# Floor reading lamp with an aimable shade

## Who it is for
People who read in an armchair or on a sofa and have no room for a side table. They want light on the page from just beside the seat.

## Business
- 20,000 a year.
- Shop price about €120; factory cost at most €35.
- Arrives assembled and wired. The buyer only plugs it in.

## Size and standing
- Light opening at least 1,050 mm above the floor, and the whole lamp at most 1,600 mm high, in every position of the head.
- Base within a 250 mm circle. At least 150 mm of it slides under a chair that stands 30 mm off the floor, on the side that the light reaches toward.
- At most 5 kg.
- Stands on a 6 degree slope with the head in any position.

## Use
- Aims through at least 75 degrees up and down and 300 degrees round.
- Aimed with one hand, with the base staying on the floor.
- Stays where it is put, also while it is switched.
- Switched from the seat, without bending down.
- No wiring in sight between base and light.

## Bulb
- Standard GU10 reflector bulb, 50 mm across and 55 mm long, pins 10 mm apart, up to 25 W.
- Changed by hand without tools; at least 10 mm of finger room all round.

## Electrical
- 230 V, from two-pin sockets without earth (EN 50075 plug).
- Dry rooms indoors. EN 60598 for portable luminaires; a 12 mm test finger reaches nothing live.

## Look
- Slim and black, with a small brass-coloured accent.

The designer's answer:

**What the brief comes down to**

The light sits about 1.3 m up on a base of 250 mm at most, so small forces at the head matter more than strength. There are three cases: a hand aiming the shade, fingers twisting the switch, and the lamp on a slope. Each has to be checked at every angle of the head.

**Getting the base under the chair**

1. **The stem stands near the rim and its arm reaches back over the base.** A central stem, even on a 250 mm base, leaves about 115 mm to go under the chair. With the stem 86 mm off centre on a 225 mm base, 188 mm slides under. The cord leaves behind the stem.

2. **The weight is cast iron, 218 mm across and 13.4 mm thick.** It weighs about 3.4 kg, and the finished base is 18 mm high. Concrete of the same mass would be about 30 mm thick even across a 250 mm base, over 34 mm with cover, plate and felt, and would not go under the chair. A 250 mm base with the same iron would be under 11 mm thick, which leaves less than 3 mm over the 8 mm wiring channels. Sand casting gives those channels without milling. A rib between them props the bottom plate.

3. **A drawn 0.8 mm steel cover hides the iron.** The casting then needs no fine surface. A galvanised plate closes the wiring underneath, and 3 mm felt meets the floor.

**A stem that is slim but does not whip**

4. **One steel tube, 16 x 1 mm, bent at 48 mm radius.** The lamp starts to tip at about 5.0 N m (48 N x 105 mm), which is 3.8 N at the arm. That force sways the tube 10 mm; a 12 x 1 tube would sway 25 mm. A jointed stem would shorten the carton, but it could unscrew and wind up the leads.

5. **Turned steel ends are brazed in.** The foot has a hollow M10x1 stud, clamped through cover and iron by a nut and toothed washer. The arm insert has a reamed 10 mm bore for the swivel.

**A joint that holds the head and lets the wires through**

6. **The tilt is a spring-loaded ball in a slotted barrel.** A fork with a cross screw puts the screw where the leads must pass, and the user has to retighten it. Here the centre stays open, 5 mm wide, and the spring follows wear. Flats on the ball's neck run in a 7 mm slot, so the head cannot spin on its own axis.

7. **The slot's ends stop the tilt at 10 degrees below level and 80 above.** With the barrel turned over, the switch's knob swings toward the stem. At 90 degrees it reaches 103 mm back from the pivot and the stem's face is 99.5 mm away, so a 90 degree stop would let them collide. At 80 degrees about 5 mm remains.

8. **The turn runs on a hollow spigot in the arm.** A 2 mm pin floats between a groove in the closing ring and a pocket in the spigot. The two swings add up to 2 x (156 + 19) = 350 degrees. A fixed pin would leave only the groove's 312 degrees, hardly more than the 300 asked. The leads take up the twist along the stem.

9. **One spring loads both joints.** Wire is 1.8 mm, 2.5 active coils, 38 N/mm, squeezed from 17.1 to 12.7 mm: 167 N. The ball rubs on two faces, so at a friction coefficient of 0.10 the tilt holds about 2 x 0.10 x 167 N x 6.25 mm = 0.21 N m; the curved seats should raise that to 0.225 N m or more. The head's own moment is about 0.12 N m (0.27 kg at 46 mm). With twice the spring force, a finger tilting the head up would need (0.45 + 0.12) N m / 0.105 m = 5.4 N. At 1.42 m that is 7.7 N m, and the base lifts at 5.0. A toggle switch of 3 N at 106 mm would add 0.32 N m, three times what the tilt has to spare, and the head would nod. So the switch is rotary, twisted and not pushed, and has to be ordered at 0.05 N m or less.

10. **Barrel and ring are free-cutting steel, brass-plated and lacquered.** Solid brass would look the same, but the cost aim rules it out for the two widest turned pieces of the swivel. Ball and spigot stay brass and run greased against the plated steel.

**A shade built round the bulb and the fingers**

11. **Spun aluminium, 1 mm, 80 mm at the mouth, 55 at the top, 192 long.** The bulb's face lies 7 mm inside the mouth, with 13 mm of room all round. A plastic shade would be cheaper but hold in the heat of a 25 W bulb. It is white inside to reflect light.

12. **The shade is held by its side wall, 105 mm from the mouth.** That is near its middle, which keeps the head's moment small. A curved saddle outside and a bracket inside clamp the thin wall, and both are keyed to the ball's flatted tail. The bracket also carries the lampholder on two 45 mm spacers. Between holder and spacers sits a white aluminium disc, 66 mm across and 1 mm thick; without it, the gap round the bulb would show some of the leads inside the shade.

13. **Double insulation, since there is no earth.** Two double-insulated leads, 1.8 mm across, run from base to head. In the ball their path curves at 9 mm radius on its centreline, five times their diameter. Terminal blocks are shrouded, and the switch sits under a flame-retardant cover.

**How the pieces are made at 20,000 a year**

- Cover: blanked, drawn once, trimmed, pierced, powder-coated. Holes come after drawing.
- Bottom plate: compound die. Felt: steel-rule die.
- Weight: sand-cast with 3 degrees of draft, then drilled, spot-faced and tapped.
- Tube: rotary-draw bent, ends reamed; cross-drilled and coated after brazing.
- Foot, insert, spigot, ring, barrel, cup, knuckle, collar: turned from bar; slots, grooves and flats milled.
- Spring: coiled, ends ground.
- Saddle: blanked, curved and coined, with its key hole pierced last so that coining cannot close it.
- Bracket: progressive die with drawn collars for the M3 threads.
- Shade: spun in stages with anneals, then drilled and painted.
- Disc: blanked and pierced, its edges rounded for the leads, then painted white.
- Switch cover: moulded in flame-retardant polycarbonate.
- Bought: plug and cord, bushing, blocks, holder, bulb, switch, spacers, nuts, washers, screws, pin.

**Order of assembly**

1. Braze foot and insert into the tube; drill, tap and coat.
2. Load barrel with knuckle, cup, spring and thrust washer. Put spigot and pin in the ring and screw it in.
3. Fit switch and cover in the shade, and push the knob on.
4. Clamp collar, saddle, shade and bracket on the knuckle to 3 N m, before any lead passes. Add the spacers.
5. Clamp stem, cover and weight.
6. Draw the leads through, plug the head into the arm with retaining compound, set its heading and lock the set screw.
7. Draw the holder's leads through the disc and wire the head's block outside the mouth; fit block, disc and holder.
8. Wire the cord, snap in its bushing, and close the base.
9. Fit the bulb; test insulation, light and movement.

**Check against the brief**

- Light opening: met, about 1,190 mm at its lowest. Overall height: met, about 1,430 mm at most.
- Base: met, 228 mm over the cord bushing; 188 mm slides under, 18 mm high.
- Mass: to be weighed. As modelled it is about 4.86 kg (iron 3.41, tube 0.49, cover and plate 0.54, the rest 0.42). The cord is not in that, and with it a casting half a millimetre too thick would take the lamp over 5 kg. The casting's drawing therefore needs an upper weight limit, worked out with the cord weighed.
- Slope: met. The centre of gravity is about 170 mm up and 105 mm from the felt's edge, so it tips near 32 degrees.
- Aim: met, 90 and 350 degrees.
- One-handed aiming: not shown yet. The sums pass even for a single finger at the rim, but by only 6%, on a guessed friction and without the spring's tolerance. The turn holds about 0.18 N m (0.10 x 167 N on two faces, at radii of 6 and 5 mm), so against the head's weight a push at 0.1 m takes (0.18 + 0.12) N m / 0.1 m = 3.0 N, at 1.42 m height 4.3 N m. Tilting up against the head's weight takes (0.225 + 0.12) N m / 0.105 m = 3.3 N; with the mouth turned up, at 1.42 m, that is 4.7 N m, under the 48 N x 105 mm = 5.0 N m that lifts the base. A 215 mm base would lift at 4.4 N m. The margin is small, and a tenth more friction uses it up, so greased samples must confirm it, and that the head still holds. If they scatter too widely for both, the head has to become lighter or hang closer to the pivot.
- Stays where it is put: not shown until those samples confirm it; by the sums, at least 0.18 N m in each joint, against the head's own 0.12. While switched: to be tested. The rotary switch's 0.05 N m is only just under the 0.18 - 0.12 = 0.06 N m that the turn has to spare; if the head slips, a switch that turns more easily must be found.
- Switch from the seat: met, on top of the shade, about 1.2 to 1.4 m above the floor in every position. Delivered assembled and wired: met.
- Hidden wiring: **missed in one place.** Below about 55 degrees of tilt, the barrel's slot shows a little of the leads inside the ball. The slot has no cheap cure, so the buyer is asked whether that glimpse may stay. Inside the shade, the disc behind the bulb hides the leads.
- Bulb: fit and 13 mm of finger room met; temperatures at 25 W to be tested, with the disc in place.
- Supply: met, 230 V parts and a moulded EN 50075 plug.
- Test finger, insulation and the rest of EN 60598: to be tested; the first two rest on the bought shrouded parts and the switch cover.
- Look: met, black with a brass-coloured swivel.
- Cost: not costed; quotes for 20,000 a year have to be added up and held against the €35. Plated steel, one casting, pressed sheet and bought electrical parts serve it.

Other trade-offs: the spigot is bonded in, so the head does not come off for service. The friction cannot be adjusted. The bulb sits close to the mouth for the fingers' sake, so the shade hides little of it from below.

The model that follows still has the open slot. I am holding back its release until the buyer has answered and the points left open above are settled.

design.py (build123d, millimetres) builds the pieces and their assembly, and ends with product, the parts list, where each made piece names the folder of its shop programs. Its other words: bodies: what moves as one, the first standing still; joins: how the copies of a body hold; joints: a tree, each at 0 in the pose drawn; holds_by: the pair that keeps a setting, or hand, or load; stops: copies that meet at the end of a range; followers: pushed along until they touch; springs: their two ends; cables: drawn only; order: each copy with the way it comes from, and how far; show: about six seconds of the product at work; pushed: stays until it is moved on; yearly: how many are made in a year; spec: the ratings, loads, sizes and flows of such a product; turn: leaves its place by turning.

FILE: design.py
"""Floor reading lamp: weighted disc base, bent tube stem, brass-plated turn-and-tilt swivel, conical shade."""
from math import atan, cos, radians, sin, sqrt, tan

from build123d import *


# Base
BASE_D, BASE_H, SKIRT_Z = 225, 18, 3
COVER_T, COVER_R = 0.8, 3.2
STEM_X = -86                                    # the arm reaches back over the middle of the base; the foot nut sets its heading
STUD_HOLE = 10.5                                # clearance for the M10x1 lamp thread
OUTLET = Plane.XY.rotated((0, 0, 160))          # the cord leaves along its x axis, behind the stem
BUSHING_D, BUSHING_Z, CORD_D = 8, 8.5, 5
PLUG_W, PLUG_T, PLUG_L, PLUG_TAIL, PLUG_PINS = 35.3, 13.7, 50, 18, 18.6  # EN 50075
PAD_D, PAD_T, PAD_HOLE, PLATE_T = 216, 3, 8, 0.8  # felt and bottom plate
PLATE_SCREWS, PLATE_SCREW_L, PLATE_TAP_L = PolarLocations(85, 3), 6, 7
WEIGHT_D, WEIGHT_R, PARTING_Z, DRAFT = 218, 3, 9.5, 3  # cast weight
WEIGHT_Z = PAD_T + PLATE_T
WEIGHT_H = BASE_H - COVER_T - WEIGHT_Z
RECESS_W, RECESS_H, RECESS_END = 28, 8, 56      # channels under the weight for nut and wiring
RIB_T, RIB_END = 5, 78                          # the rib between them props the bottom plate, and is about as thick as their roof
SEAT_D, SEAT_H = 24, 9.2                        # spot face for the foot nut
NOTCH_W, NOTCH_X = 16, 106                      # room for the bushing
BLOCK = OUTLET.location * Pos(80, 0)            # the cord's terminal block
LOCK_D, LOCK_T, NUT_FLATS, FOOT_NUT_T, SHADE_NUT_T = 18, 0.9, 14, 3, 4  # DIN 6797 J washers and lamp nuts

# Wiring
LEAD_D, LEAD_BEND = 1.8, 9                      # double-insulated FEP leads of 0.5 mm2 and their least bend radius
BLOCK_L, BLOCK_H, POLE = 18, 7, 3.5             # terminal blocks and their pitch

# Stem, in one length
TUBE_D, TUBE_WALL = 16, 1
ARM_Z, ARM_L, BEND_R = 1312, 72, 48
FOOT_D, FOOT_H, FOOT_EDGE = 20, 6, 2
LAMP_THREAD, PITCH = 10, 1                      # lamp thread M10x1
RELIEF_L, RELIEF_DEPTH = 2, 0.65                # thread relief
STUD_L, STUD_BORE = 9, 6
INSERT_D, INSERT_L, INSERT_BORE = 13.9, 12, 10  # 0.1 under the reamed bore for the braze
ARM_LIP = 1                                     # the arm insert's lip keeps the swivel clear of the sawn tube
GRUB_L, GRUB_Z = 3, -6.5                        # M3 set screw under the arm
CHAMFER, EDGE = 0.6, 0.2                        # lead-ins and broken edges
TUBE_Z = BASE_H + FOOT_H
RISE = ARM_Z - TUBE_Z

# Swivel, measured along the arm from the insert's face
SWIVEL_D, RING_GAP, SEAM, PIVOT, TIP, TIP_R = 16, 0.3, 9.5, 35.5, 43.5, 4
WIRE_BORE, PLAY = 5, 0.05
SPIGOT_TAIL, RING_BORE = 12, 11.5
TRACK_D, TRACK_W = 9, 3.15                      # the set screw bites in this groove at any heading
RING_THREAD, RING_PITCH, RING_END = 14, 0.5, 14  # M14x0.5
RING_RELIEF_D, RING_RELIEF_L = 13.3, 1.1
FLANGE_D, FLANGE_T = 13, 1.5
SHIM_BORE, SHIM_T = 7, 0.5                      # DIN 988 thrust washer under the spring
PIN_D, PIN_L, PIN_Z = 2, 6, 0.3                 # the stop pin floats along the journal, half in each groove
GROOVE_END, POCKET_END, POCKET_R = 6.6, 8.6, 2  # its groove in the ring and its pocket in the spigot
GROOVE_SWING, POCKET_SWING = 156, 19            # how far it runs each way in them: 350 degrees in all
GROOVE_R = RING_BORE / 2 + PLAY
POCKET_W = 2 * (RING_BORE / 2 - PLAY) * sin(radians(POCKET_SWING)) + PIN_D
POCKET_FLOOR = (RING_BORE / 2 - PLAY) * cos(radians(POCKET_SWING)) - PIN_D / 2
BALL_D, BARREL_BORE, BARREL_THREAD_L = 12.5, 12.6, 6
BARREL_CORE_L = 8                               # depth of the thread's core hole
SLOT_W, SLOT_R, SLOT_ROOT_R = 7, 1.6, 1.5
TILT_FROM, TILT_TO = -10, 80                    # the slot's ends: 90 degrees, laid so that the head always clears the stem
FLATS, KEY_HOLE = SLOT_W - 2 * PLAY, (10.4, 7.2, 1.6)  # the tail's flats key saddle and bracket
CUP_HOLE, CUP_BACK, CUP_T = 6.5, 28.7, 2.4
SPRING_D, SPRING_WIRE, SPRING_COILS, SPRING_FREE = 12.2, 1.8, 2.5, 17.1  # about 167 N as fitted: the head holds, and a finger can aim it without lifting the base
FLANGE_END = RING_END + FLANGE_T
SPRING_Z = FLANGE_END + SHIM_T
SPRING_L = CUP_BACK - SPRING_Z

# Head, measured along the knuckle from the ball's centre
NECK_D, NECK_END, SHOULDER_D = LAMP_THREAD, 8.4, 11.5  # the shoulder seats the collar, and still passes the slot
THREAD_FROM, TAIL_END, BELL_D = 17, 25, 7
SWEEP_Z = LEAD_BEND * tan(radians(TILT_TO / 2))  # where the wireway starts to curve
COLLAR_D, COLLAR_BORE, COLLAR_Z, COLLAR_T = 14, 10.1, 10, 3
SADDLE_L, SADDLE_W, SADDLE_T, SADDLE_CORNER = 34, 15, 2.5, 3
LAND_D, LAND_DEPTH = 14.4, 0.6                  # flat seat for the collar in the saddle's back
WALL_Z = COLLAR_Z + COLLAR_T + SADDLE_T - LAND_DEPTH

# Shade, measured from its mouth
SHADE_L, MOUTH_D, TOP_D, TOP_R, SHADE_T, MOUNT_Z = 192, 80, 55, 3, 1, 105
TAPER = atan((MOUTH_D - TOP_D) / 2 / SHADE_L)
MOUNT_R = MOUTH_D / 2 - MOUNT_Z * tan(TAPER)
MOUNT = Plane((-MOUNT_R, 0, MOUNT_Z), x_dir=(sin(TAPER), 0, cos(TAPER)), z_dir=(cos(TAPER), 0, -sin(TAPER)))
SADDLE_R = MOUNT_R / cos(TAPER) + SADDLE_L / 2 * tan(TAPER)
BRACKET_W, BRACKET_T, BRACKET_R, BRACKET_CORNER = 16, 2, 2, 2
BRACKET_Z, BRACKET_END, BRACKET_TOE = 121, 16, 9.5
BRACKET_OFF = SHADE_T + 1.05                    # its edges bear on the curved wall
BRACKET_LEG = Plane(MOUNT.offset(BRACKET_OFF).origin - (0, 0, BRACKET_Z), x_dir=MOUNT.x_dir, z_dir=MOUNT.z_dir)
PILOT_D, SCREW_X, SCREW_L, BOSS_H = 4, 9, 16, 1.3
SCREW_D, SCREW_PITCH, SCREW_HOLE = 3, 0.5, 3.4  # M3
SPACER_L, SPACER_FLATS, SPACER_STUD, SPACER_TAP = 45, 5, 6, 10  # they bring the bulb's rim within 8 of the mouth
HOLDER_D, HOLDER_H, SCREW_SEAT, LEAD_Y = 28, 20, 9, 10.5
DISC_D, DISC_T, LEAD_HOLE = 66, 1, 4            # the white disc behind the bulb hides the leads
BULB_D, BULB_L, BULB_PINS, BULB_TWIST = 50, 48, 10, 60  # GU10
SPINDLE_D, SPINDLE_L, SPINDLE_Z, SWITCH_TURN = 4, 9, 5, 90
KNOB_D, KNOB_H, KNOB_Z = 14, 8.5, 2.5           # low enough to clear the stem
SWITCH_NECK, SWITCH_PITCH, SWITCH_NECK_L = LAMP_THREAD, PITCH, 7  # rotary switch, M10x1
SWITCH_HOLE, SWITCH_NUT_T = STUD_HOLE, FOOT_NUT_T
SWITCH_LOCK_D, SWITCH_LOCK_T = LOCK_D, LOCK_T
SWITCH_BODY, TERMINAL_X, TERMINAL_L = (20, 12), 2.5, 4  # diameter and height
CAP_D, CAP_H, CAP_T, CAP_R, CAP_DRAFT = 26, 24, 1.2, 1.8, 1.5  # switch cover

TILT, TURN = 27, -18
TURN_TRAVEL = GROOVE_SWING + POCKET_SWING

UP = (Align.CENTER, Align.CENTER, Align.MIN)
DOWN = (Align.CENTER, Align.CENTER, Align.MAX)


def cover_form(inset):
    """The cover's outside, or a face that lies inset from it."""
    with BuildPart() as form:
        with Locations((0, 0, SKIRT_Z)):
            Cylinder(BASE_D / 2 - inset, BASE_H - SKIRT_Z - inset, align=UP)
        fillet(form.edges().sort_by(Axis.Z)[-1], COVER_R - inset)
    return form.part


def make_base_cover():
    with BuildPart() as cover:
        add(cover_form(0))
        add(cover_form(COVER_T), mode=Mode.SUBTRACT)
        with Locations((STEM_X, 0, BASE_H)):
            Hole(STUD_HOLE / 2)
        with BuildSketch(Plane((0, 0, BUSHING_Z), z_dir=OUTLET.x_dir)):
            Circle(BUSHING_D / 2)
        extrude(amount=BASE_D, mode=Mode.SUBTRACT)
    return cover.part


def weight_casting():
    with BuildPart() as casting:
        Cone(WEIGHT_D / 2 - PARTING_Z * tan(radians(DRAFT)), WEIGHT_D / 2, PARTING_Z, align=UP)
        with Locations((0, 0, PARTING_Z)):
            Cone(WEIGHT_D / 2, WEIGHT_D / 2 - (WEIGHT_H - PARTING_Z) * tan(radians(DRAFT)), WEIGHT_H - PARTING_Z, align=UP)
        fillet(casting.edges().sort_by(Axis.Z)[-1], WEIGHT_R)
        with BuildSketch() as channels:  # they run out at the rim, and meet where the leads turn back
            with Locations((-RECESS_END - WEIGHT_D / 2, 0)):
                SlotCenterToCenter(WEIGHT_D, RECESS_W)
            with Locations(OUTLET.location * Pos(RECESS_END + WEIGHT_D / 2, 0)):
                SlotCenterToCenter(WEIGHT_D, NOTCH_W)
            with Locations(OUTLET.location * Pos(RECESS_END, 0)):  # the wedge between them is cored out to a rib
                Rectangle(WEIGHT_D / 2, RECESS_W, align=(Align.MIN, Align.MIN))
            with Locations((-RIB_END - WEIGHT_D / 2, (RECESS_W + RIB_T) / 2)):
                SlotCenterToCenter(WEIGHT_D, RIB_T, mode=Mode.SUBTRACT)
            fillet(channels.vertices().filter_by_position(Axis.X, -RECESS_END, 0).filter_by_position(Axis.Y, NOTCH_W / 2, RECESS_W / 2 - EDGE), WEIGHT_R)
        extrude(amount=RECESS_H, taper=DRAFT, mode=Mode.SUBTRACT)
        floors = casting.faces().filter_by(Plane.XY).group_by(Axis.Z)[1]
        fillet([e for e in floors.edges() if (e @ 0.5).length < WEIGHT_D / 2 - 3], WEIGHT_R)
        with BuildSketch(OUTLET.offset(PARTING_Z)):
            with Locations((NOTCH_X + NOTCH_W / 2, 0)):
                RectangleRounded(NOTCH_W, NOTCH_W, WEIGHT_R)
        extrude(amount=PARTING_Z, both=True, taper=-DRAFT, mode=Mode.SUBTRACT)
    return casting.part


def make_weight():
    with BuildPart() as weight:
        add(weight_casting())
        with Locations((STEM_X, 0)):
            Cylinder(SEAT_D / 2, SEAT_H, align=UP, mode=Mode.SUBTRACT)
            Hole(STUD_HOLE / 2)
        with Locations(*PLATE_SCREWS):
            Cylinder(SCREW_D / 2, PLATE_TAP_L, align=UP, mode=Mode.SUBTRACT)
            Cylinder((SCREW_D - SCREW_PITCH) / 2, PLATE_TAP_L + 3 * SCREW_PITCH, align=UP, mode=Mode.SUBTRACT)
    return weight.part


def bottom_disc(t, screw_hole, peg_hole):
    with BuildPart() as disc:
        Cylinder(PAD_D / 2, t, align=UP)
        with Locations(*PLATE_SCREWS):
            Hole(screw_hole / 2)
        with Locations(BLOCK):
            Hole(peg_hole / 2)
    return disc.part


def make_bottom_plate():
    return bottom_disc(PLATE_T, SCREW_HOLE, PILOT_D)


def make_floor_pad():
    return bottom_disc(PAD_T, PAD_HOLE, PAD_HOLE)


def make_foot():
    top, r, stud, root = FOOT_H + INSERT_L, INSERT_D / 2, LAMP_THREAD / 2, LAMP_THREAD / 2 - RELIEF_DEPTH
    with BuildPart() as foot:
        with BuildSketch(Plane.XZ) as section:
            Polygon((0, -STUD_L), (stud - CHAMFER, -STUD_L), (stud, CHAMFER - STUD_L), (stud, -RELIEF_L), (root, -RELIEF_L), (root, 0),
                    (FOOT_D / 2, 0), (FOOT_D / 2, FOOT_H), (r, FOOT_H), (r, top - CHAMFER), (r - CHAMFER, top), (0, top), align=None)
            fillet(section.vertices().group_by(Axis.X)[-1].sort_by(Axis.Y)[-1], FOOT_EDGE)
        revolve()
        with Locations(Plane.XY.offset(top), Plane(origin=(0, 0, -STUD_L), z_dir=(0, 0, -1))):
            CounterSinkHole(STUD_BORE / 2, STUD_BORE / 2 + CHAMFER, counter_sink_angle=90)
    return foot.part


def make_bent_tube():
    with BuildPart() as tube:
        with BuildLine(Plane.XZ):
            FilletPolyline((0, 0), (0, RISE), (ARM_L - ARM_LIP, RISE), radius=BEND_R)
        with BuildSketch():
            Circle(TUBE_D / 2)
            Circle(TUBE_D / 2 - TUBE_WALL, mode=Mode.SUBTRACT)
        sweep()
        with Locations((ARM_L + GRUB_Z, 0, RISE)):
            Cylinder(SCREW_HOLE / 2, TUBE_D, align=DOWN, mode=Mode.SUBTRACT)
    return tube.part


def make_arm_insert():
    with BuildPart() as insert:
        Cylinder(INSERT_D / 2, INSERT_L + ARM_LIP, align=DOWN)
        chamfer(insert.edges().sort_by(Axis.Z)[0], CHAMFER)
        Cylinder(TUBE_D / 2, ARM_LIP, align=DOWN)
        with Locations(Plane.XY, -Plane.XY.offset(-INSERT_L - ARM_LIP)):
            CounterSinkHole(INSERT_BORE / 2, INSERT_BORE / 2 + EDGE, counter_sink_angle=90)
        with Locations(Plane.YZ.shift_origin((0, 0, GRUB_Z))):
            Cylinder(SCREW_D / 2, TUBE_D, align=DOWN, mode=Mode.SUBTRACT)
    return insert.part


def make_collar():
    with BuildPart() as collar:
        Cylinder(COLLAR_D / 2, COLLAR_T, align=UP)
        chamfer(collar.edges().filter_by(GeomType.CIRCLE), CHAMFER)
        Hole(COLLAR_BORE / 2)
    return collar.part


def make_spigot():
    r, tail = (RING_BORE - PLAY) / 2, (INSERT_BORE - PLAY) / 2
    with BuildPart() as spigot:
        with BuildSketch(Plane.XZ):
            Polygon((0, -SPIGOT_TAIL), (tail - CHAMFER, -SPIGOT_TAIL), (tail, CHAMFER - SPIGOT_TAIL), (tail, 0), (r, 0), (r, RING_END),
                    (FLANGE_D / 2, RING_END), (FLANGE_D / 2, FLANGE_END), (0, FLANGE_END), align=None)
            with Locations((TRACK_D / 2, GRUB_Z)):
                Rectangle(tail, TRACK_W, align=(Align.MIN, Align.CENTER), mode=Mode.SUBTRACT)
        revolve()
        with Locations(Plane.XY.offset(FLANGE_END), Plane(origin=(0, 0, -SPIGOT_TAIL), z_dir=(0, 0, -1))):
            CounterSinkHole(WIRE_BORE / 2, WIRE_BORE / 2 + CHAMFER, counter_sink_angle=90)
        with BuildPart(mode=Mode.SUBTRACT) as pocket:  # runs out along the tail, where the pin goes in
            with BuildSketch(Plane.YZ.offset(POCKET_FLOOR)):
                with Locations((0, POCKET_END - SPIGOT_TAIL)):
                    RectangleRounded(POCKET_W, 2 * SPIGOT_TAIL, POCKET_R)
            extrude(amount=FLANGE_D)
            fillet(pocket.edges().group_by(Axis.X)[0], PIN_D / 2)
    return spigot.part


def make_closing_ring():
    r, nose, root, bore = SWIVEL_D / 2, RING_THREAD / 2, RING_RELIEF_D / 2, RING_BORE / 2
    with BuildPart() as ring:
        with BuildSketch(Plane.XZ):
            Polygon((bore, RING_GAP), (r - EDGE, RING_GAP), (r, RING_GAP + EDGE), (r, SEAM - EDGE), (r - EDGE, SEAM), (root, SEAM),
                    (root, SEAM + RING_RELIEF_L), (nose, SEAM + RING_RELIEF_L), (nose, RING_END - nose + root), (root, RING_END),
                    (bore + EDGE, RING_END), (bore, RING_END - EDGE), align=None)
        revolve()
        with BuildSketch():  # the groove leaves a lug that drives the stop pin
            SlotArc(Edge.make_circle(GROOVE_R, start_angle=0, end_angle=2 * GROOVE_SWING), PIN_D, rotation=-GROOVE_SWING)
        extrude(amount=GROOVE_END, mode=Mode.SUBTRACT)
    return ring.part


def make_barrel():
    with BuildPart() as barrel:
        with Locations((0, 0, SEAM)):
            Cylinder(SWIVEL_D / 2, TIP - SEAM, align=UP)
            fillet(barrel.edges().sort_by(Axis.Z)[-1], TIP_R)
            Cylinder(RING_THREAD / 2, BARREL_THREAD_L, align=UP, mode=Mode.SUBTRACT)
            Cylinder((RING_THREAD - RING_PITCH) / 2, BARREL_CORE_L, align=UP, mode=Mode.SUBTRACT)
            Cylinder(BARREL_BORE / 2, PIVOT - SEAM, align=UP, mode=Mode.SUBTRACT)
        with Locations((0, 0, PIVOT)):
            Sphere(BARREL_BORE / 2, mode=Mode.SUBTRACT)
        with BuildPart(mode=Mode.PRIVATE) as slot:  # its two ends stop the tilt
            with BuildSketch(Plane.XY.offset(-NECK_D / 2)):
                with Locations((SWIVEL_D / 2, 0)):
                    RectangleRounded(SWIVEL_D + NECK_D, SLOT_W, SLOT_R)
            extrude(amount=SWIVEL_D)
            fillet(slot.edges().group_by(Axis.Z)[0], SLOT_ROOT_R)
        add(Pos(0, 0, PIVOT) * Rot(0, TILT_FROM, 0) * slot.part, mode=Mode.SUBTRACT)
    return barrel.part


def make_friction_cup():
    with BuildPart() as cup:
        Cylinder(BALL_D / 2, CUP_T, align=UP)
        with Locations(-Plane.XY):
            CounterSinkHole(CUP_HOLE / 2, CUP_HOLE / 2 + CHAMFER, counter_sink_angle=90)
        with Locations((0, 0, PIVOT - CUP_BACK)):
            Sphere(BALL_D / 2, mode=Mode.SUBTRACT)
    return cup.part


def make_spring():
    with BuildPart() as spring:
        Cylinder(SPRING_D / 2, SPRING_L, align=UP)
        Hole(SPRING_D / 2 - SPRING_WIRE)
    return spring.part


def make_knuckle():
    neck, shoulder = NECK_D / 2, SHOULDER_D / 2
    with BuildPart() as knuckle:
        with BuildSketch(Plane.XZ):
            Polygon((0, 0), (neck, 0), (neck, NECK_END), (shoulder, NECK_END + shoulder - neck), (shoulder, COLLAR_Z), (neck, COLLAR_Z),
                    (neck, TAIL_END - CHAMFER), (neck - CHAMFER, TAIL_END), (0, TAIL_END), align=None)
        revolve()
        Sphere(BALL_D / 2)
        with Locations((0, 0, TAIL_END)):
            CounterSinkHole(WIRE_BORE / 2, WIRE_BORE / 2 + 2 * EDGE, counter_sink_angle=90)
        with Locations(-Plane.XY.offset(-sqrt(BALL_D**2 - BELL_D**2) / 2)):
            CounterSinkHole(WIRE_BORE / 2, BELL_D / 2, counter_sink_angle=90)
        with BuildSketch(Plane.XY.offset(sqrt(BALL_D**2 - NECK_D**2) / 2)):  # flats that run in the slot
            with GridLocations(0, FLATS + BALL_D, 1, 2):
                Rectangle(BALL_D, BALL_D)
        extrude(amount=TAIL_END, mode=Mode.SUBTRACT)
        with BuildPart(mode=Mode.SUBTRACT):  # the leads swing in this slot; its roof curves out of the bore without an edge
            with BuildSketch(Plane.XY.offset(SWEEP_Z)):
                SlotCenterPoint((-BALL_D / 2, 0), (0, 0), WIRE_BORE)
            revolve(axis=Axis((LEAD_BEND, 0, SWEEP_Z), (0, -1, 0)), revolution_arc=90)
            split(bisect_by=Plane.YZ)
        split(bisect_by=Plane.YZ.offset(shoulder), keep=Keep.BOTTOM)  # blunts the roof's lip
    return knuckle.part


def make_saddle():
    with BuildPart() as saddle:
        with BuildSketch(Plane.YZ):
            with Locations((0, SADDLE_R)):
                Circle(SADDLE_R + SADDLE_T)
                Circle(SADDLE_R, mode=Mode.SUBTRACT)
        extrude(amount=SADDLE_L, both=True)
        with BuildSketch():
            RectangleRounded(SADDLE_L, SADDLE_W, SADDLE_CORNER)
            RectangleRounded(*KEY_HOLE, mode=Mode.SUBTRACT)
        extrude(amount=2 * SADDLE_T, both=True, mode=Mode.INTERSECT)
        with Locations((0, 0, LAND_DEPTH - SADDLE_T)):
            Cylinder(LAND_D / 2, SADDLE_T, align=DOWN, mode=Mode.SUBTRACT)
    return saddle.part


def shade_form(inset):
    """The shade's outside, or a face that lies inset from it."""
    r, height = MOUTH_D / 2 - inset / cos(TAPER), SHADE_L - inset
    with BuildPart() as form:
        Cone(r, r - height * tan(TAPER), height, align=UP)
        fillet(form.edges().sort_by(Axis.Z)[-1], TOP_R - inset)
    return form.part


def make_shade():
    with BuildPart() as shade:
        add(shade_form(0))
        add(shade_form(SHADE_T), mode=Mode.SUBTRACT)
        Hole(SWITCH_HOLE / 2)
        with BuildSketch(MOUNT):
            Circle(STUD_HOLE / 2)
        extrude(amount=MOUNT_R / 2, both=True, mode=Mode.SUBTRACT)
    return shade.part


def bracket_corner(depth):
    """Where the leg and the arm meet, at this depth under the bracket's outer face."""
    hole, z = BRACKET_LEG.offset(depth).origin, BRACKET_T - depth
    return hole.X + (z - hole.Z) * tan(TAPER), z

def make_holder_bracket():
    toes = [BRACKET_LEG.from_local_coords((-BRACKET_TOE, 0, depth)) for depth in (0, BRACKET_T)]
    with BuildPart() as bracket:
        with BuildSketch(Plane.XZ):
            with BuildLine():
                FilletPolyline((toes[0].X, toes[0].Z), bracket_corner(0), (BRACKET_END, BRACKET_T), radius=BRACKET_R + BRACKET_T)
                FilletPolyline((toes[1].X, toes[1].Z), bracket_corner(BRACKET_T), (BRACKET_END, 0), radius=BRACKET_R)
                Line((BRACKET_END, 0), (BRACKET_END, BRACKET_T))
                Line((toes[0].X, toes[0].Z), (toes[1].X, toes[1].Z))
            make_face()
        extrude(amount=BRACKET_W / 2, both=True)
        fillet([e for e in bracket.edges() if abs(e.length - BRACKET_T) < 1e-3], BRACKET_CORNER)
        with GridLocations(2 * SCREW_X, 0, 2, 1):  # drawn collars, tapped M3
            Cylinder((SCREW_D + BRACKET_T) / 2, BRACKET_T + BOSS_H, align=UP)
            Hole(SCREW_D / 2)
        Hole(PILOT_D / 2)
        with BuildSketch(BRACKET_LEG):
            RectangleRounded(*KEY_HOLE)
        extrude(amount=BRACKET_T, mode=Mode.SUBTRACT)
    return bracket.part


def make_bulb_disc():
    with BuildPart() as disc:
        Cylinder(DISC_D / 2, DISC_T, align=UP)
        with GridLocations(2 * SCREW_X, 0, 2, 1):
            Hole(SCREW_HOLE / 2)
        with GridLocations(0, 2 * LEAD_Y, 1, 2):
            Hole(LEAD_HOLE / 2)
        fillet(disc.edges().filter_by(GeomType.CIRCLE), EDGE)
    return disc.part

def cap_form(inset):
    """The switch cover's outside, or a face that lies inset from it."""
    r, height = CAP_D / 2 - inset, CAP_H - inset
    with BuildPart() as form:
        Cone(r, r - height * tan(radians(CAP_DRAFT)), height, align=UP)
        fillet(form.edges().sort_by(Axis.Z)[-1], CAP_R - inset)
    return form.part


def make_switch_cover():
    with BuildPart() as cap:
        add(cap_form(0))
        add(cap_form(CAP_T), mode=Mode.SUBTRACT)
        Hole(SWITCH_HOLE / 2)
    return cap.part


# Bought parts


def make_lock_washer(d=LOCK_D, bore=STUD_HOLE, t=LOCK_T):
    with BuildPart() as washer:
        with BuildSketch():
            Circle(d / 2)
            Circle(bore / 2, mode=Mode.SUBTRACT)
            with PolarLocations(bore / 2, 9):
                Rectangle(bore / 4, bore / 8, mode=Mode.SUBTRACT)
        extrude(amount=t)
    return washer.part


def make_thrust_washer():
    with BuildPart() as washer:
        Cylinder(FLANGE_D / 2, SHIM_T, align=UP)
        Hole(SHIM_BORE / 2)
    return washer.part


def make_nut(flats, thread, t):
    with BuildPart() as nut:
        with BuildSketch():
            RegularPolygon(flats / 2, 6, major_radius=False)
            Circle(thread / 2, mode=Mode.SUBTRACT)
        extrude(amount=t)
    return nut.part


def make_spacer():
    with BuildPart() as spacer:
        with BuildSketch():
            RegularPolygon(SPACER_FLATS / 2, 6, major_radius=False)
        extrude(amount=SPACER_L)
        Cylinder(SCREW_D / 2, SPACER_TAP, align=UP, mode=Mode.SUBTRACT)
        with Locations((0, 0, SPACER_L)):
            Cylinder(SCREW_D / 2, SPACER_STUD, align=UP)
    return spacer.part


def make_terminal_block(poles, sheet):
    """The wires go in at both ends, along x; its peg snaps into the sheet below z = 0."""
    peg = PILOT_D / 2 - PLAY
    with BuildPart() as block:
        Box(BLOCK_L, poles * POLE + 0.5, BLOCK_H, align=UP)
        with BuildSketch(Plane.XZ):
            Polygon((0, 0), (0, -sheet - 1.5), (peg - 0.4, -sheet - 1.5), (peg + 0.4, -sheet - PLAY), (peg, -sheet - PLAY), (peg, 0), align=None)
        revolve()
    return block.part


def make_set_screw():
    with BuildPart() as screw:
        Cylinder(SCREW_D / 2, GRUB_L, align=DOWN)
        chamfer(screw.edges().sort_by(Axis.Z)[0], 0.4)
        with BuildSketch():
            RegularPolygon(0.75, 6, major_radius=False)
        extrude(amount=-1.2, mode=Mode.SUBTRACT)
    return screw.part


def make_stop_pin():
    with BuildPart() as pin:
        Cylinder(PIN_D / 2, PIN_L, align=UP)
        chamfer(pin.edges().filter_by(GeomType.CIRCLE), EDGE)
    return pin.part


def make_screw(length, head):
    with BuildPart() as screw:
        Cylinder(2.8, head, align=UP)
        fillet(screw.edges().sort_by(Axis.Z)[-1], 1.2)
        Cylinder(SCREW_D / 2, length, align=DOWN)
    return screw.part


def make_cord_bushing():
    r, back = BUSHING_D / 2, -COVER_T - 0.1
    with BuildPart() as bushing:
        with BuildSketch(Plane.XZ):
            Polygon((CORD_D / 2, -4), (r - 0.4, -4), (r + 0.4, back), (r, back), (r, 0), (r + 1, 0), (r + 1, 1.5), (r, 2.5),
                    (CORD_D / 2, 2.5), align=None)
        revolve()
    return bushing.part


def make_plug():
    """EN 50075 flat plug; the cord leaves at the origin."""
    w, t = PLUG_W / 2, PLUG_T / 2
    with BuildPart() as plug:
        with BuildSketch(Plane.XY.offset(PLUG_TAIL)):
            Polygon((w, 0), (w - t, t), (t - w, t), (-w, 0), (t - w, -t), (w - t, -t), align=None)
        extrude(amount=PLUG_L - PLUG_TAIL)
        fillet(plug.edges().filter_by(Axis.Z), 2)
        Cone(CORD_D / 2 + 1, t - 1, PLUG_TAIL, align=UP)
        with Locations(*[(x, 0, PLUG_L) for x in (-PLUG_PINS / 2, PLUG_PINS / 2)]):
            Cylinder(2, 19, align=UP)
        fillet(plug.faces().group_by(Axis.Z)[-1].edges(), 1.5)
    return plug.part


def make_lampholder():
    """GU10 holder with its rear cap; the keyholes are in the face at z = 0."""
    with BuildPart() as holder:
        Cylinder(HOLDER_D / 2, HOLDER_H, align=UP)
        with GridLocations(2 * SCREW_X, 0, 2, 1):
            Cylinder(3, HOLDER_H - SCREW_SEAT, align=UP, mode=Mode.SUBTRACT)
            Hole(SCREW_HOLE / 2)
        for start in (90 - BULB_TWIST / 2, 270 - BULB_TWIST / 2):
            for width, z0, z1 in ((3.2, 0, 4), (5.4, 4, 7.5)):
                with BuildSketch(Plane.XY.offset(z0)):
                    SlotArc(Edge.make_circle(BULB_PINS / 2, start_angle=start, end_angle=start + BULB_TWIST), width)
                    with PolarLocations(BULB_PINS / 2, 1, start):
                        Circle(2.6)
                extrude(amount=z1 - z0, mode=Mode.SUBTRACT)
    return holder.part


def make_bulb():
    """GU10 reflector bulb; its cap's face is at z = 0."""
    with BuildPart() as bulb:
        with BuildSketch(Plane.XZ):
            with BuildLine():
                Polyline((11, -18), (11, -3), (8.5, 0), (0, 0), (0, -BULB_L), (BULB_D / 2, -BULB_L), (BULB_D / 2, 4 - BULB_L))
                RadiusArc((BULB_D / 2, 4 - BULB_L), (11, -18), -40)
            make_face()
        revolve()
        with GridLocations(BULB_PINS, 0, 2, 1):
            Cylinder(1.5, 4, align=UP)
            with Locations((0, 0, 4)):
                Cylinder(2.5, 3, align=UP)
    return bulb.part


def make_switch_body():
    with BuildPart() as switch:
        Cylinder(SWITCH_BODY[0] / 2, SWITCH_BODY[1], align=DOWN)
        Cylinder(SWITCH_NECK / 2, SWITCH_NECK_L, align=UP)
        with Locations((-TERMINAL_X, 0, -SWITCH_BODY[1]), (TERMINAL_X, 0, -SWITCH_BODY[1])):
            Box(0.8, 2, TERMINAL_L, align=DOWN)
        with Locations((0, 0, SPINDLE_Z)):
            Sphere(3.05, mode=Mode.SUBTRACT)
    return switch.part


def make_switch_spindle():
    with BuildPart() as spindle:
        Sphere(3)
        Cylinder(SPINDLE_D / 2, SPINDLE_L, align=UP)
        with Locations((0, 0, SPINDLE_L)):  # the knob snaps over this head
            Cylinder(SPINDLE_D / 2 + 0.2, 2, align=DOWN)
    return spindle.part


def make_switch_knob():
    bore = SPINDLE_L - KNOB_Z
    with BuildPart() as knob:
        Cylinder(KNOB_D / 2, KNOB_H, align=UP)
        fillet(knob.edges().sort_by(Axis.Z)[-1], 1)
        Cylinder(SPINDLE_D / 2, bore, align=UP, mode=Mode.SUBTRACT)
        with Locations((0, 0, bore)):
            Cylinder(SPINDLE_D / 2 + 0.2, 2, align=DOWN, mode=Mode.SUBTRACT)
        with PolarLocations(KNOB_D / 2, 10):  # flutes for the fingers
            Cylinder(0.8, KNOB_H, align=UP, mode=Mode.SUBTRACT)
    return knob.part


# Places
stem = Pos(STEM_X, 0, 0)
arm = Plane((STEM_X + ARM_L, 0, ARM_Z), x_dir=(0, 0, 1), z_dir=(1, 0, 0)).location
barrel = arm * Rot(0, 0, TURN)
knuckle = barrel * Pos(0, 0, PIVOT) * Rot(0, TILT, 0)
shade = knuckle * Pos(0, 0, WALL_Z) * MOUNT.location.inverse()
inside = knuckle * Pos(0, 0, WALL_Z + BRACKET_OFF + BRACKET_T)
holder = shade * Pos(0, 0, BRACKET_Z - SPACER_L - DISC_T - HOLDER_H)
head_block = shade * Pos(0, 0, BRACKET_Z) * Rot(0, 0, 90) * Rot(180, 0, 0)
switch = shade * Pos(0, 0, SHADE_L - SHADE_T - CAP_T)
spindle = switch * Pos(0, 0, SPINDLE_Z)
seat = stem * Pos(0, 0, WEIGHT_Z + SEAT_H) * Rot(180, 0, 0)
base_block = BLOCK * Pos(0, 0, WEIGHT_Z)
bushing = OUTLET.location * Pos(BASE_D / 2, 0, BUSHING_Z) * Rot(0, 90, 0)
plug = Plane((-560, -250, PLUG_T / 2), x_dir=(1, -2, 0), z_dir=(-2, -1, 0)).location

if __name__ == "__main__":
    assembly = Compound(children=[
        Pos() * make_base_cover(),  # Base cover-1
        Pos(0, 0, WEIGHT_Z) * make_weight(),  # Weight-1
        Pos(0, 0, PAD_T) * make_bottom_plate(),  # Bottom plate-1
        *[place * Pos(0, 0, PAD_T) * Rot(180, 0, 0) * make_screw(PLATE_SCREW_L, 1.65) for place in PLATE_SCREWS],  # Plate screw
        Pos() * make_floor_pad(),  # Floor pad-1
        stem * Pos(0, 0, BASE_H) * make_foot(),  # Foot-1
        seat * make_lock_washer(),  # Lock washer-1
        seat * Pos(0, 0, LOCK_T) * make_nut(NUT_FLATS, LAMP_THREAD, FOOT_NUT_T),  # Foot nut-1
        base_block * make_terminal_block(2, PLATE_T),  # Base terminal block-1
        bushing * make_cord_bushing(),  # Cord bushing-1
        plug * make_plug(),  # Plug-1
        stem * Pos(0, 0, TUBE_Z) * make_bent_tube(),  # Bent tube-1
        arm * make_arm_insert(),  # Arm insert-1
        arm * Pos(-TRACK_D / 2 - GRUB_L, 0, GRUB_Z) * Rot(0, -90, 0) * make_set_screw(),  # Set screw-1
        arm * make_spigot(),  # Spigot-1
        barrel * make_closing_ring(),  # Closing ring-1
        arm * Pos(RING_BORE / 2, 0, PIN_Z) * make_stop_pin(),  # Stop pin-1
        barrel * make_barrel(),  # Barrel-1
        arm * Pos(0, 0, FLANGE_END) * make_thrust_washer(),  # Thrust washer-1
        barrel * Pos(0, 0, SPRING_Z) * make_spring(),  # Spring-1
        barrel * Pos(0, 0, CUP_BACK) * make_friction_cup(),  # Friction cup-1
        knuckle * make_knuckle(),  # Knuckle-1
        knuckle * Pos(0, 0, COLLAR_Z) * make_collar(),  # Collar-1
        knuckle * Pos(0, 0, WALL_Z) * make_saddle(),  # Saddle-1
        shade * make_shade(),  # Shade-1
        shade * Pos(0, 0, BRACKET_Z) * make_holder_bracket(),  # Holder bracket-1
        inside * make_lock_washer(),  # Lock washer-2
        inside * Pos(0, 0, LOCK_T) * make_nut(NUT_FLATS, LAMP_THREAD, SHADE_NUT_T),  # Shade nut-1
        *[holder * Pos(x, 0, HOLDER_H + DISC_T) * make_spacer() for x in (-SCREW_X, SCREW_X)],  # Spacer
        holder * Pos(0, 0, HOLDER_H) * make_bulb_disc(),  # Bulb disc-1
        head_block * make_terminal_block(3, BRACKET_T),  # Head terminal block-1
        holder * make_lampholder(),  # Lampholder-1
        *[holder * Pos(x, 0, HOLDER_H - SCREW_SEAT) * Rot(180, 0, 0) * make_screw(SCREW_L, 2.4) for x in (-SCREW_X, SCREW_X)],  # Holder screw
        holder * Rot(0, 0, 90 + BULB_TWIST / 2) * make_bulb(),  # Bulb-1
        switch * Pos(0, 0, CAP_T - CAP_H) * make_switch_cover(),  # Switch cover-1
        switch * make_switch_body(),  # Switch-1
        spindle * make_switch_spindle(),  # Switch spindle-1
        spindle * Pos(0, 0, KNOB_Z) * make_switch_knob(),  # Switch knob-1
        shade * Pos(0, 0, SHADE_L) * make_lock_washer(SWITCH_LOCK_D, SWITCH_HOLE, SWITCH_LOCK_T),  # Switch washer-1
        shade * Pos(0, 0, SHADE_L + SWITCH_LOCK_T) * make_nut(NUT_FLATS, SWITCH_NECK, SWITCH_NUT_T),  # Switch nut-1
    ])


def at(place, x=0, y=0, z=0):
    return list((place * Pos(x, y, z)).position)


def way(place, x=0, y=0, z=1):
    return list((place * Pos(x, y, z)).position - place.position)


def made(folder, material, finish, **more):
    return {"folder": folder, "material": material, "finish": finish, **more}


def thread(male, d, z0, z1, pitch=PITCH):
    return {"male": male, "d": d, "pitch": pitch, "from": [0, 0, z0], "to": [0, 0, z1]}


def put(copy, direction, travel):
    return {"put": [copy], "from": direction, "travel": travel}


def entry(body, block, end, pole, heading):
    """Where a wire meets one end of a terminal block."""
    return [body, at(block, end * BLOCK_L / 2, pole * POLE, BLOCK_H / 2), way(block, heading, 0, 0)]


def riser(side, colour):
    """A lead from the base to the head; the two lie side by side along the tilt's axis, and twist over the stem's length."""
    y, low = side * LEAD_D / 2, WEIGHT_Z + LEAD_D / 2 + EDGE
    bend = [stem * Pos(BEND_R, y, ARM_Z - BEND_R) * Rot(0, angle, 0) * Pos(-BEND_R, 0, 0) for angle in (0, 30, 60, 90)]
    return {"d": LEAD_D, "finish": colour, "through": [
        entry("frame", base_block, -1, side / 2, -1), ["frame", [-RECESS_END + 3 - y, LEAD_BEND + 1, low + 1], [0, -1, 0]],
        ["frame", at(stem, 2 * LEAD_BEND, y, low), [-1, 0, 0]], ["frame", at(stem, LEAD_BEND, y, low), [-1, 0, 0]],
        ["frame", at(stem, 0, y, low + LEAD_BEND), ABOVE], ["frame", at(stem, 0, y, TUBE_Z + INSERT_L), ABOVE],
        *[["frame", at(place), way(place)] for place in bend],
        ["frame", at(arm, 0, -y, FLANGE_END), way(arm)], ["barrel", at(barrel, 0, -y, PIVOT - SWEEP_Z), way(barrel)],
        ["head", at(knuckle, 0, -y, SWEEP_Z), way(knuckle)], ["head", at(knuckle, 0, -y, TAIL_END), way(knuckle)],
        ["head", at(shade, -14.5 - y, 10, MOUNT_Z), way(shade, 0, 1, 0)], ["head", at(shade, -7, 23 - 2 * y, MOUNT_Z + 8), way(shade, 2, 0, 1)],
        entry("head", head_block, 1, -side, -1)]}


def switch_lead(x, pole):
    return {"d": LEAD_D, "finish": "brown FEP", "through": [
        ["head", at(switch, x, 0, TERMINAL_Z), shade_down], ["head", at(switch, x, 0, -CAP_H - 5), shade_down],
        ["head", at(shade, pole * POLE, -22, BRACKET_Z + 8), shade_down], entry("head", head_block, -1, pole, 1)]}


def holder_lead(end, pole, colour):
    return {"d": LEAD_D, "finish": colour, "through": [
        entry("head", head_block, end, pole, end), ["head", at(shade, 6, end * 19, MOUNT_Z), shade_down],
        ["head", at(holder, 0, end * LEAD_Y, HOLDER_H), shade_down]]}


ABOVE, BELOW = [0, 0, 1], [0, 0, -1]
STEEL, BRASS, BLACK = "free-cutting steel 11SMnPb30", "brass C360", "black paint"
ROTARY = "rotary lamp switch M10x1, single pole, 250 V 2 A, class II, operating torque 0.05 N m at most, with push-on knob and 300 mm flying leads"
TERMINAL_Z = -SWITCH_BODY[1] - TERMINAL_L
shade_up, shade_down = way(shade), way(shade, z=-1)
off_the_tail = [way(knuckle, z=10), way(shade, z=-140)]

product = {
    "name": "Floor reading lamp",
    "yearly": 20000,
    "pieces": {
        "Base cover": made("base_cover", "steel DC01", BLACK),
        "Weight": made("weight", "cast iron", BLACK),
        "Bottom plate": made("bottom_plate", "galvanised steel DX51D", "zinc steel"),
        "Floor pad": made("floor_pad", "felt", "black felt"),
        "Foot": made("foot", STEEL, BLACK, threads=[thread(True, LAMP_THREAD, -STUD_L, -RELIEF_L)]),
        "Bent tube": made("bent_tube", "mild steel S235", BLACK),
        "Arm insert": made("arm_insert", STEEL, BLACK),
        "Spigot": made("spigot", BRASS, "brass"),
        # ring and barrel are brass-plated and lacquered steel, and run greased on the brass spigot and ball
        "Closing ring": made("closing_ring", STEEL, "brass", threads=[thread(True, RING_THREAD, SEAM + RING_RELIEF_L, RING_END, RING_PITCH)]),
        "Barrel": made("barrel", STEEL, "brass", threads=[thread(False, RING_THREAD, SEAM, SEAM + BARREL_THREAD_L, RING_PITCH)]),
        "Spring": made("spring", "spring steel", "blackened steel"),
        "Friction cup": made("friction_cup", STEEL, "zinc steel"),
        "Knuckle": made("knuckle", BRASS, "brass", threads=[thread(True, LAMP_THREAD, THREAD_FROM, TAIL_END)]),
        "Collar": made("collar", BRASS, "brass"),
        "Saddle": made("saddle", "steel DC01", "nickel"),
        "Shade": made("shade", "aluminium 5052-H32", BLACK, inside="white paint"),
        "Holder bracket": made("holder_bracket", "steel DC01", "zinc steel"),
        "Bulb disc": made("bulb_disc", "aluminium 5052-H32", "white paint"),
        "Switch cover": made("switch_cover", "PC V0", "white plastic"),
        "Lock washer": {"bought": "toothed lock washer DIN 6797 J 10.5", "material": "spring steel", "finish": "zinc steel"},
        "Foot nut": {"bought": "nut M10x1, 14 across flats, 3 high", "material": "steel", "finish": "zinc steel", "threads": [thread(False, LAMP_THREAD, 0, FOOT_NUT_T)]},
        "Shade nut": {"bought": "nut M10x1, 14 across flats, 4 high", "material": "steel", "finish": "zinc steel", "threads": [thread(False, LAMP_THREAD, 0, SHADE_NUT_T)]},
        "Plate screw": {"bought": "ISO7380 M3x6"},
        "Set screw": {"bought": "ISO4026 M3x3", "finish": "blackened steel"},
        "Stop pin": {"bought": "ISO2338 2x6"},
        "Thrust washer": {"bought": "shim washer DIN 988 7x13x0.5", "material": "spring steel", "finish": "steel"},
        "Spacer": {"bought": "hexagon spacer M3 x 45, male and female", "material": "steel", "finish": "zinc steel",
                   "threads": [thread(False, SCREW_D, 0, SPACER_TAP, SCREW_PITCH), thread(True, SCREW_D, SPACER_L, SPACER_L + SPACER_STUD, SCREW_PITCH)]},
        "Holder screw": {"bought": "ISO7045 M3x16"},
        "Base terminal block": {"bought": "push-wire terminal block, 2 poles, 250 V 6 A, snap-in, fully shrouded for class II", "material": "PA6", "finish": "white plastic"},
        "Head terminal block": {"bought": "push-wire terminal block, 3 poles, 250 V 6 A, snap-in, fully shrouded for class II", "material": "PA6", "finish": "white plastic"},
        "Lampholder": {"bought": "GU10 lampholder 250 V 2 A with insulating rear cap and 150 mm flying leads, class II", "material": "ceramic", "finish": "white ceramic", "grams": 22},
        "Bulb": {"bought": "GU10 LED bulb 230 V 5 W", "material": "glass", "finish": "white glass", "grams": 45},
        "Switch": {"bought": ROTARY, "finish": "nickel", "grams": 12, "threads": [thread(True, SWITCH_NECK, 0, SWITCH_NECK_L, SWITCH_PITCH)]},
        "Switch spindle": {"bought": ROTARY, "material": "brass", "finish": "nickel"},
        "Switch knob": {"bought": ROTARY, "material": "PA6", "finish": "black plastic"},
        "Switch washer": {"bought": "toothed lock washer DIN 6797 J 10.5", "material": "spring steel", "finish": "nickel"},
        "Switch nut": {"bought": "nut M10x1, 14 across flats, 3 high", "material": "brass", "finish": "nickel", "threads": [thread(False, SWITCH_NECK, 0, SWITCH_NUT_T, SWITCH_PITCH)]},
        "Cord bushing": {"bought": "snap-in strain-relief bushing with cord grip, 8 mm hole", "material": "PA6", "finish": "black plastic"},
        # the lamp is class II: double insulation and a two-pin plug, so no earth; the mains circuit's breaker protects the cord
        "Plug": {"bought": "Europlug 250 V 2.5 A, class II, moulded on cord H03VVH2-F 2 x 0.75", "material": "PVC", "finish": "black plastic", "grams": 25},
    },
    "bodies": {
        "frame": ["Base cover-1"],
        "barrel": ["Closing ring-1", "Barrel-1", "Friction cup-1"],  # the cup is free to slide, and follows the ball as it wears
        "pin": ["Stop pin-1"],
        "head": ["Knuckle-1", "Collar-1", "Saddle-1", "Shade-1", "Holder bracket-1", "Lock washer-2", "Shade nut-1", "Lampholder-1",
                 "Spacer-1", "Spacer-2", "Bulb disc-1", "Head terminal block-1", "Holder screw-1", "Holder screw-2", "Bulb-1",
                 "Switch cover-1", "Switch-1", "Switch washer-1", "Switch nut-1"],
        "knob": ["Switch spindle-1", "Switch knob-1"],
    },
    "joins": [
        ["Foot-1", "Bent tube-1", "solder"],  # foot and insert are silver-brazed by torch before coating
        ["Arm insert-1", "Bent tube-1", "solder"],
        ["Spigot-1", "Arm insert-1", "glue"],  # retaining compound backs up the set screw
        ["Closing ring-1", "Barrel-1", "glue"],  # thread-locked at whatever angle it seats
        ["Cord bushing-1", "Base cover-1", "snap"],
        ["Base terminal block-1", "Bottom plate-1", "snap"],
        ["Head terminal block-1", "Holder bracket-1", "snap"],
        ["Switch knob-1", "Switch spindle-1", "snap"],
        ["Base cover-1", "Weight-1", "glue"],  # a bead of elastic glue keeps the cover from drumming
        ["Floor pad-1", "Bottom plate-1", "glue"],
    ],

    "joints": [
        {"name": "turn", "type": "hinge", "on": "frame", "moves": "barrel", "at": at(arm, z=SEAM), "axis": way(arm),
         "range": [-TURN_TRAVEL - TURN, TURN_TRAVEL - TURN], "holds_by": ["Spigot-1", "Closing ring-1"]},
        {"name": "float", "type": "hinge", "on": "frame", "moves": "pin", "at": at(arm, z=PIN_Z), "axis": way(arm), "range": [-POCKET_SWING, POCKET_SWING]},
        {"name": "tilt", "type": "hinge", "on": "barrel", "moves": "head", "at": at(knuckle), "axis": way(knuckle, 0, 1, 0),
         "range": [TILT_FROM - TILT, TILT_TO - TILT], "holds_by": ["Friction cup-1", "Knuckle-1"]},
        {"name": "switch", "type": "hinge", "on": "head", "moves": "knob", "at": at(spindle), "axis": shade_up,
         "range": [-SWITCH_TURN, 0], "holds_by": ["Switch-1", "Switch spindle-1"]},
    ],
    "stops": [
        # the ring's lug carries the pin to one side of the spigot's pocket
        {"joint": "turn", "at": -TURN_TRAVEL - TURN, "between": ["Stop pin-1", "Spigot-1"]},
        {"joint": "turn", "at": TURN_TRAVEL - TURN, "between": ["Stop pin-1", "Spigot-1"]},
        {"joint": "tilt", "at": TILT_FROM - TILT, "between": ["Knuckle-1", "Barrel-1"]},
        {"joint": "tilt", "at": TILT_TO - TILT, "between": ["Knuckle-1", "Barrel-1"]},
    ],
    "followers": [{"joint": "float", "between": ["Stop pin-1", "Closing ring-1"], "pushed": True}],
    "springs": [{"copy": "Spring-1", "from": ["frame", at(arm, z=SPRING_Z)], "to": ["barrel", at(arm, z=CUP_BACK)]}],
    "cables": [
        {"d": CORD_D, "finish": "black plastic", "through": [
            ["frame", at(plug), way(plug, z=-1)], ["frame", [-450, -180, CORD_D / 2], [4, 3, 0]], ["frame", [-350, -70, 5], [3, 4, 0]],
            ["frame", [-280, 0, 5], [3, 2, 0]], ["frame", [-165, 55, 15], [1, 0, 0]],
            ["frame", at(bushing, z=2.5), way(bushing, z=-1)], ["frame", at(bushing, z=-4), way(bushing, z=-1)],
            entry("frame", base_block, 1, 0, -1)]},
        # the head's poles are live to switch, switch to holder, and neutral; the slack that lets both blocks be wired outside is left out
        riser(1, "brown FEP"), riser(-1, "blue FEP"),
        switch_lead(-TERMINAL_X, -1), switch_lead(TERMINAL_X, 0),
        holder_lead(1, 0, "brown FEP"), holder_lead(-1, 1, "blue FEP"),
    ],

    "order": [
        {"group": "stem", "steps": [{"put": ["Bent tube-1"]}, put("Foot-1", BELOW, 20), put("Arm insert-1", way(arm), 20)]},
        # grease keeps the stop pin in until the arm insert's lip shuts its groove
        {"group": "bearing", "steps": [{"put": ["Closing ring-1"]}, put("Spigot-1", way(arm), 35), put("Stop pin-1", way(arm, z=-1), 25)]},
        {"group": "swivel", "steps": [
            {"put": ["Barrel-1"]},
            {**put("Knuckle-1", way(arm, z=-1), 60), "turn": {"at": at(knuckle), "axis": way(knuckle, 0, 1, 0), "angle": 2 - TILT}},
            put("Friction cup-1", way(arm, z=-1), 30), put("Spring-1", way(arm, z=-1), 30), put("Thrust washer-1", way(arm, z=-1), 15),
            put("@bearing", way(arm, z=-1), 15)]},
        # the switch goes in with its flying leads on; they hang out of the mouth
        {"group": "shade", "steps": [
            {"put": ["Shade-1"]}, put("Switch cover-1", shade_down, 200), {"put": ["Switch-1", "Switch spindle-1"], "from": shade_down, "travel": 220},
            put("Switch washer-1", shade_up, 25), put("Switch nut-1", shade_up, 25), put("Switch knob-1", shade_up, 20)]},
        # both nuts are tightened by socket before any lead passes through them: the shade's to 3 N m with an angle driver
        {"group": "head", "steps": [
            {"put": ["@swivel"]}, put("Collar-1", way(knuckle), 20), put("Saddle-1", way(knuckle), 20), put("@shade", way(knuckle), 20),
            {"put": ["Holder bracket-1"], "path": off_the_tail},
            {"put": ["Lock washer-2"], "path": off_the_tail},
            {"put": ["Shade nut-1"], "path": off_the_tail},
            {"put": ["Spacer-1", "Spacer-2"], "from": shade_down, "travel": 130}]},
        {"put": ["@stem"]},
        put("Base cover-1", BELOW, 20), put("Weight-1", BELOW, 20),
        put("Lock washer-1", BELOW, 15), put("Foot nut-1", BELOW, 15),
        # the leads are drawn through swivel and stem; the head is plugged in, turned against a stop until its slot is 5 degrees short of straight down, and locked
        put("@head", way(arm), 20), put("Set screw-1", BELOW, 10),
        put("Head terminal block-1", shade_down, 130),  # wired outside the mouth
        put("Bulb disc-1", shade_down, 100),  # already threaded on the holder's leads
        put("Lampholder-1", shade_down, 90),
        {"put": ["Holder screw-1", "Holder screw-2"], "from": shade_down, "travel": 100},
        # the cord's end is pulled through the skirt and wired to its block with the leads; then it is drawn back, and the bushing grips it
        put("Plug-1", ABOVE, 20), put("Cord bushing-1", way(bushing), 10),
        {"group": "bottom", "steps": [{"put": ["Bottom plate-1"]}, put("Floor pad-1", BELOW, 10), put("Base terminal block-1", ABOVE, 10)]},
        put("@bottom", BELOW, 20),
        {"put": ["Plate screw-1", "Plate screw-2", "Plate screw-3"], "from": BELOW, "travel": 15},
        {**put("Bulb-1", shade_down, 120), "turn": {"at": at(holder), "axis": shade_up, "angle": -BULB_TWIST}},
    ],
    "show": [
        {"move": {"switch": -SWITCH_TURN}, "seconds": 0.4}, {"light": True, "seconds": 0.6},
        {"move": {"tilt": 45}, "seconds": 1.2}, {"move": {"tilt": -20}, "seconds": 1.2},
        {"move": {"turn": 80}, "seconds": 1.4}, {"move": {"turn": 0, "tilt": 0}, "seconds": 1.2},
    ],
    "spec": {"volts": 230, "watts": 25, "ip": 20, "size": [None, None, 1420],
             "loads": [{"on": "Shade-1", "newtons": 50, "way": BELOW, "at": at(shade, MOUTH_D / 2)},  # a hand's full force at the rim; the head gives way to its stop first
                       {"joint": "turn", "newton_metres": 5}, {"joint": "tilt", "newton_metres": 5}]},
}
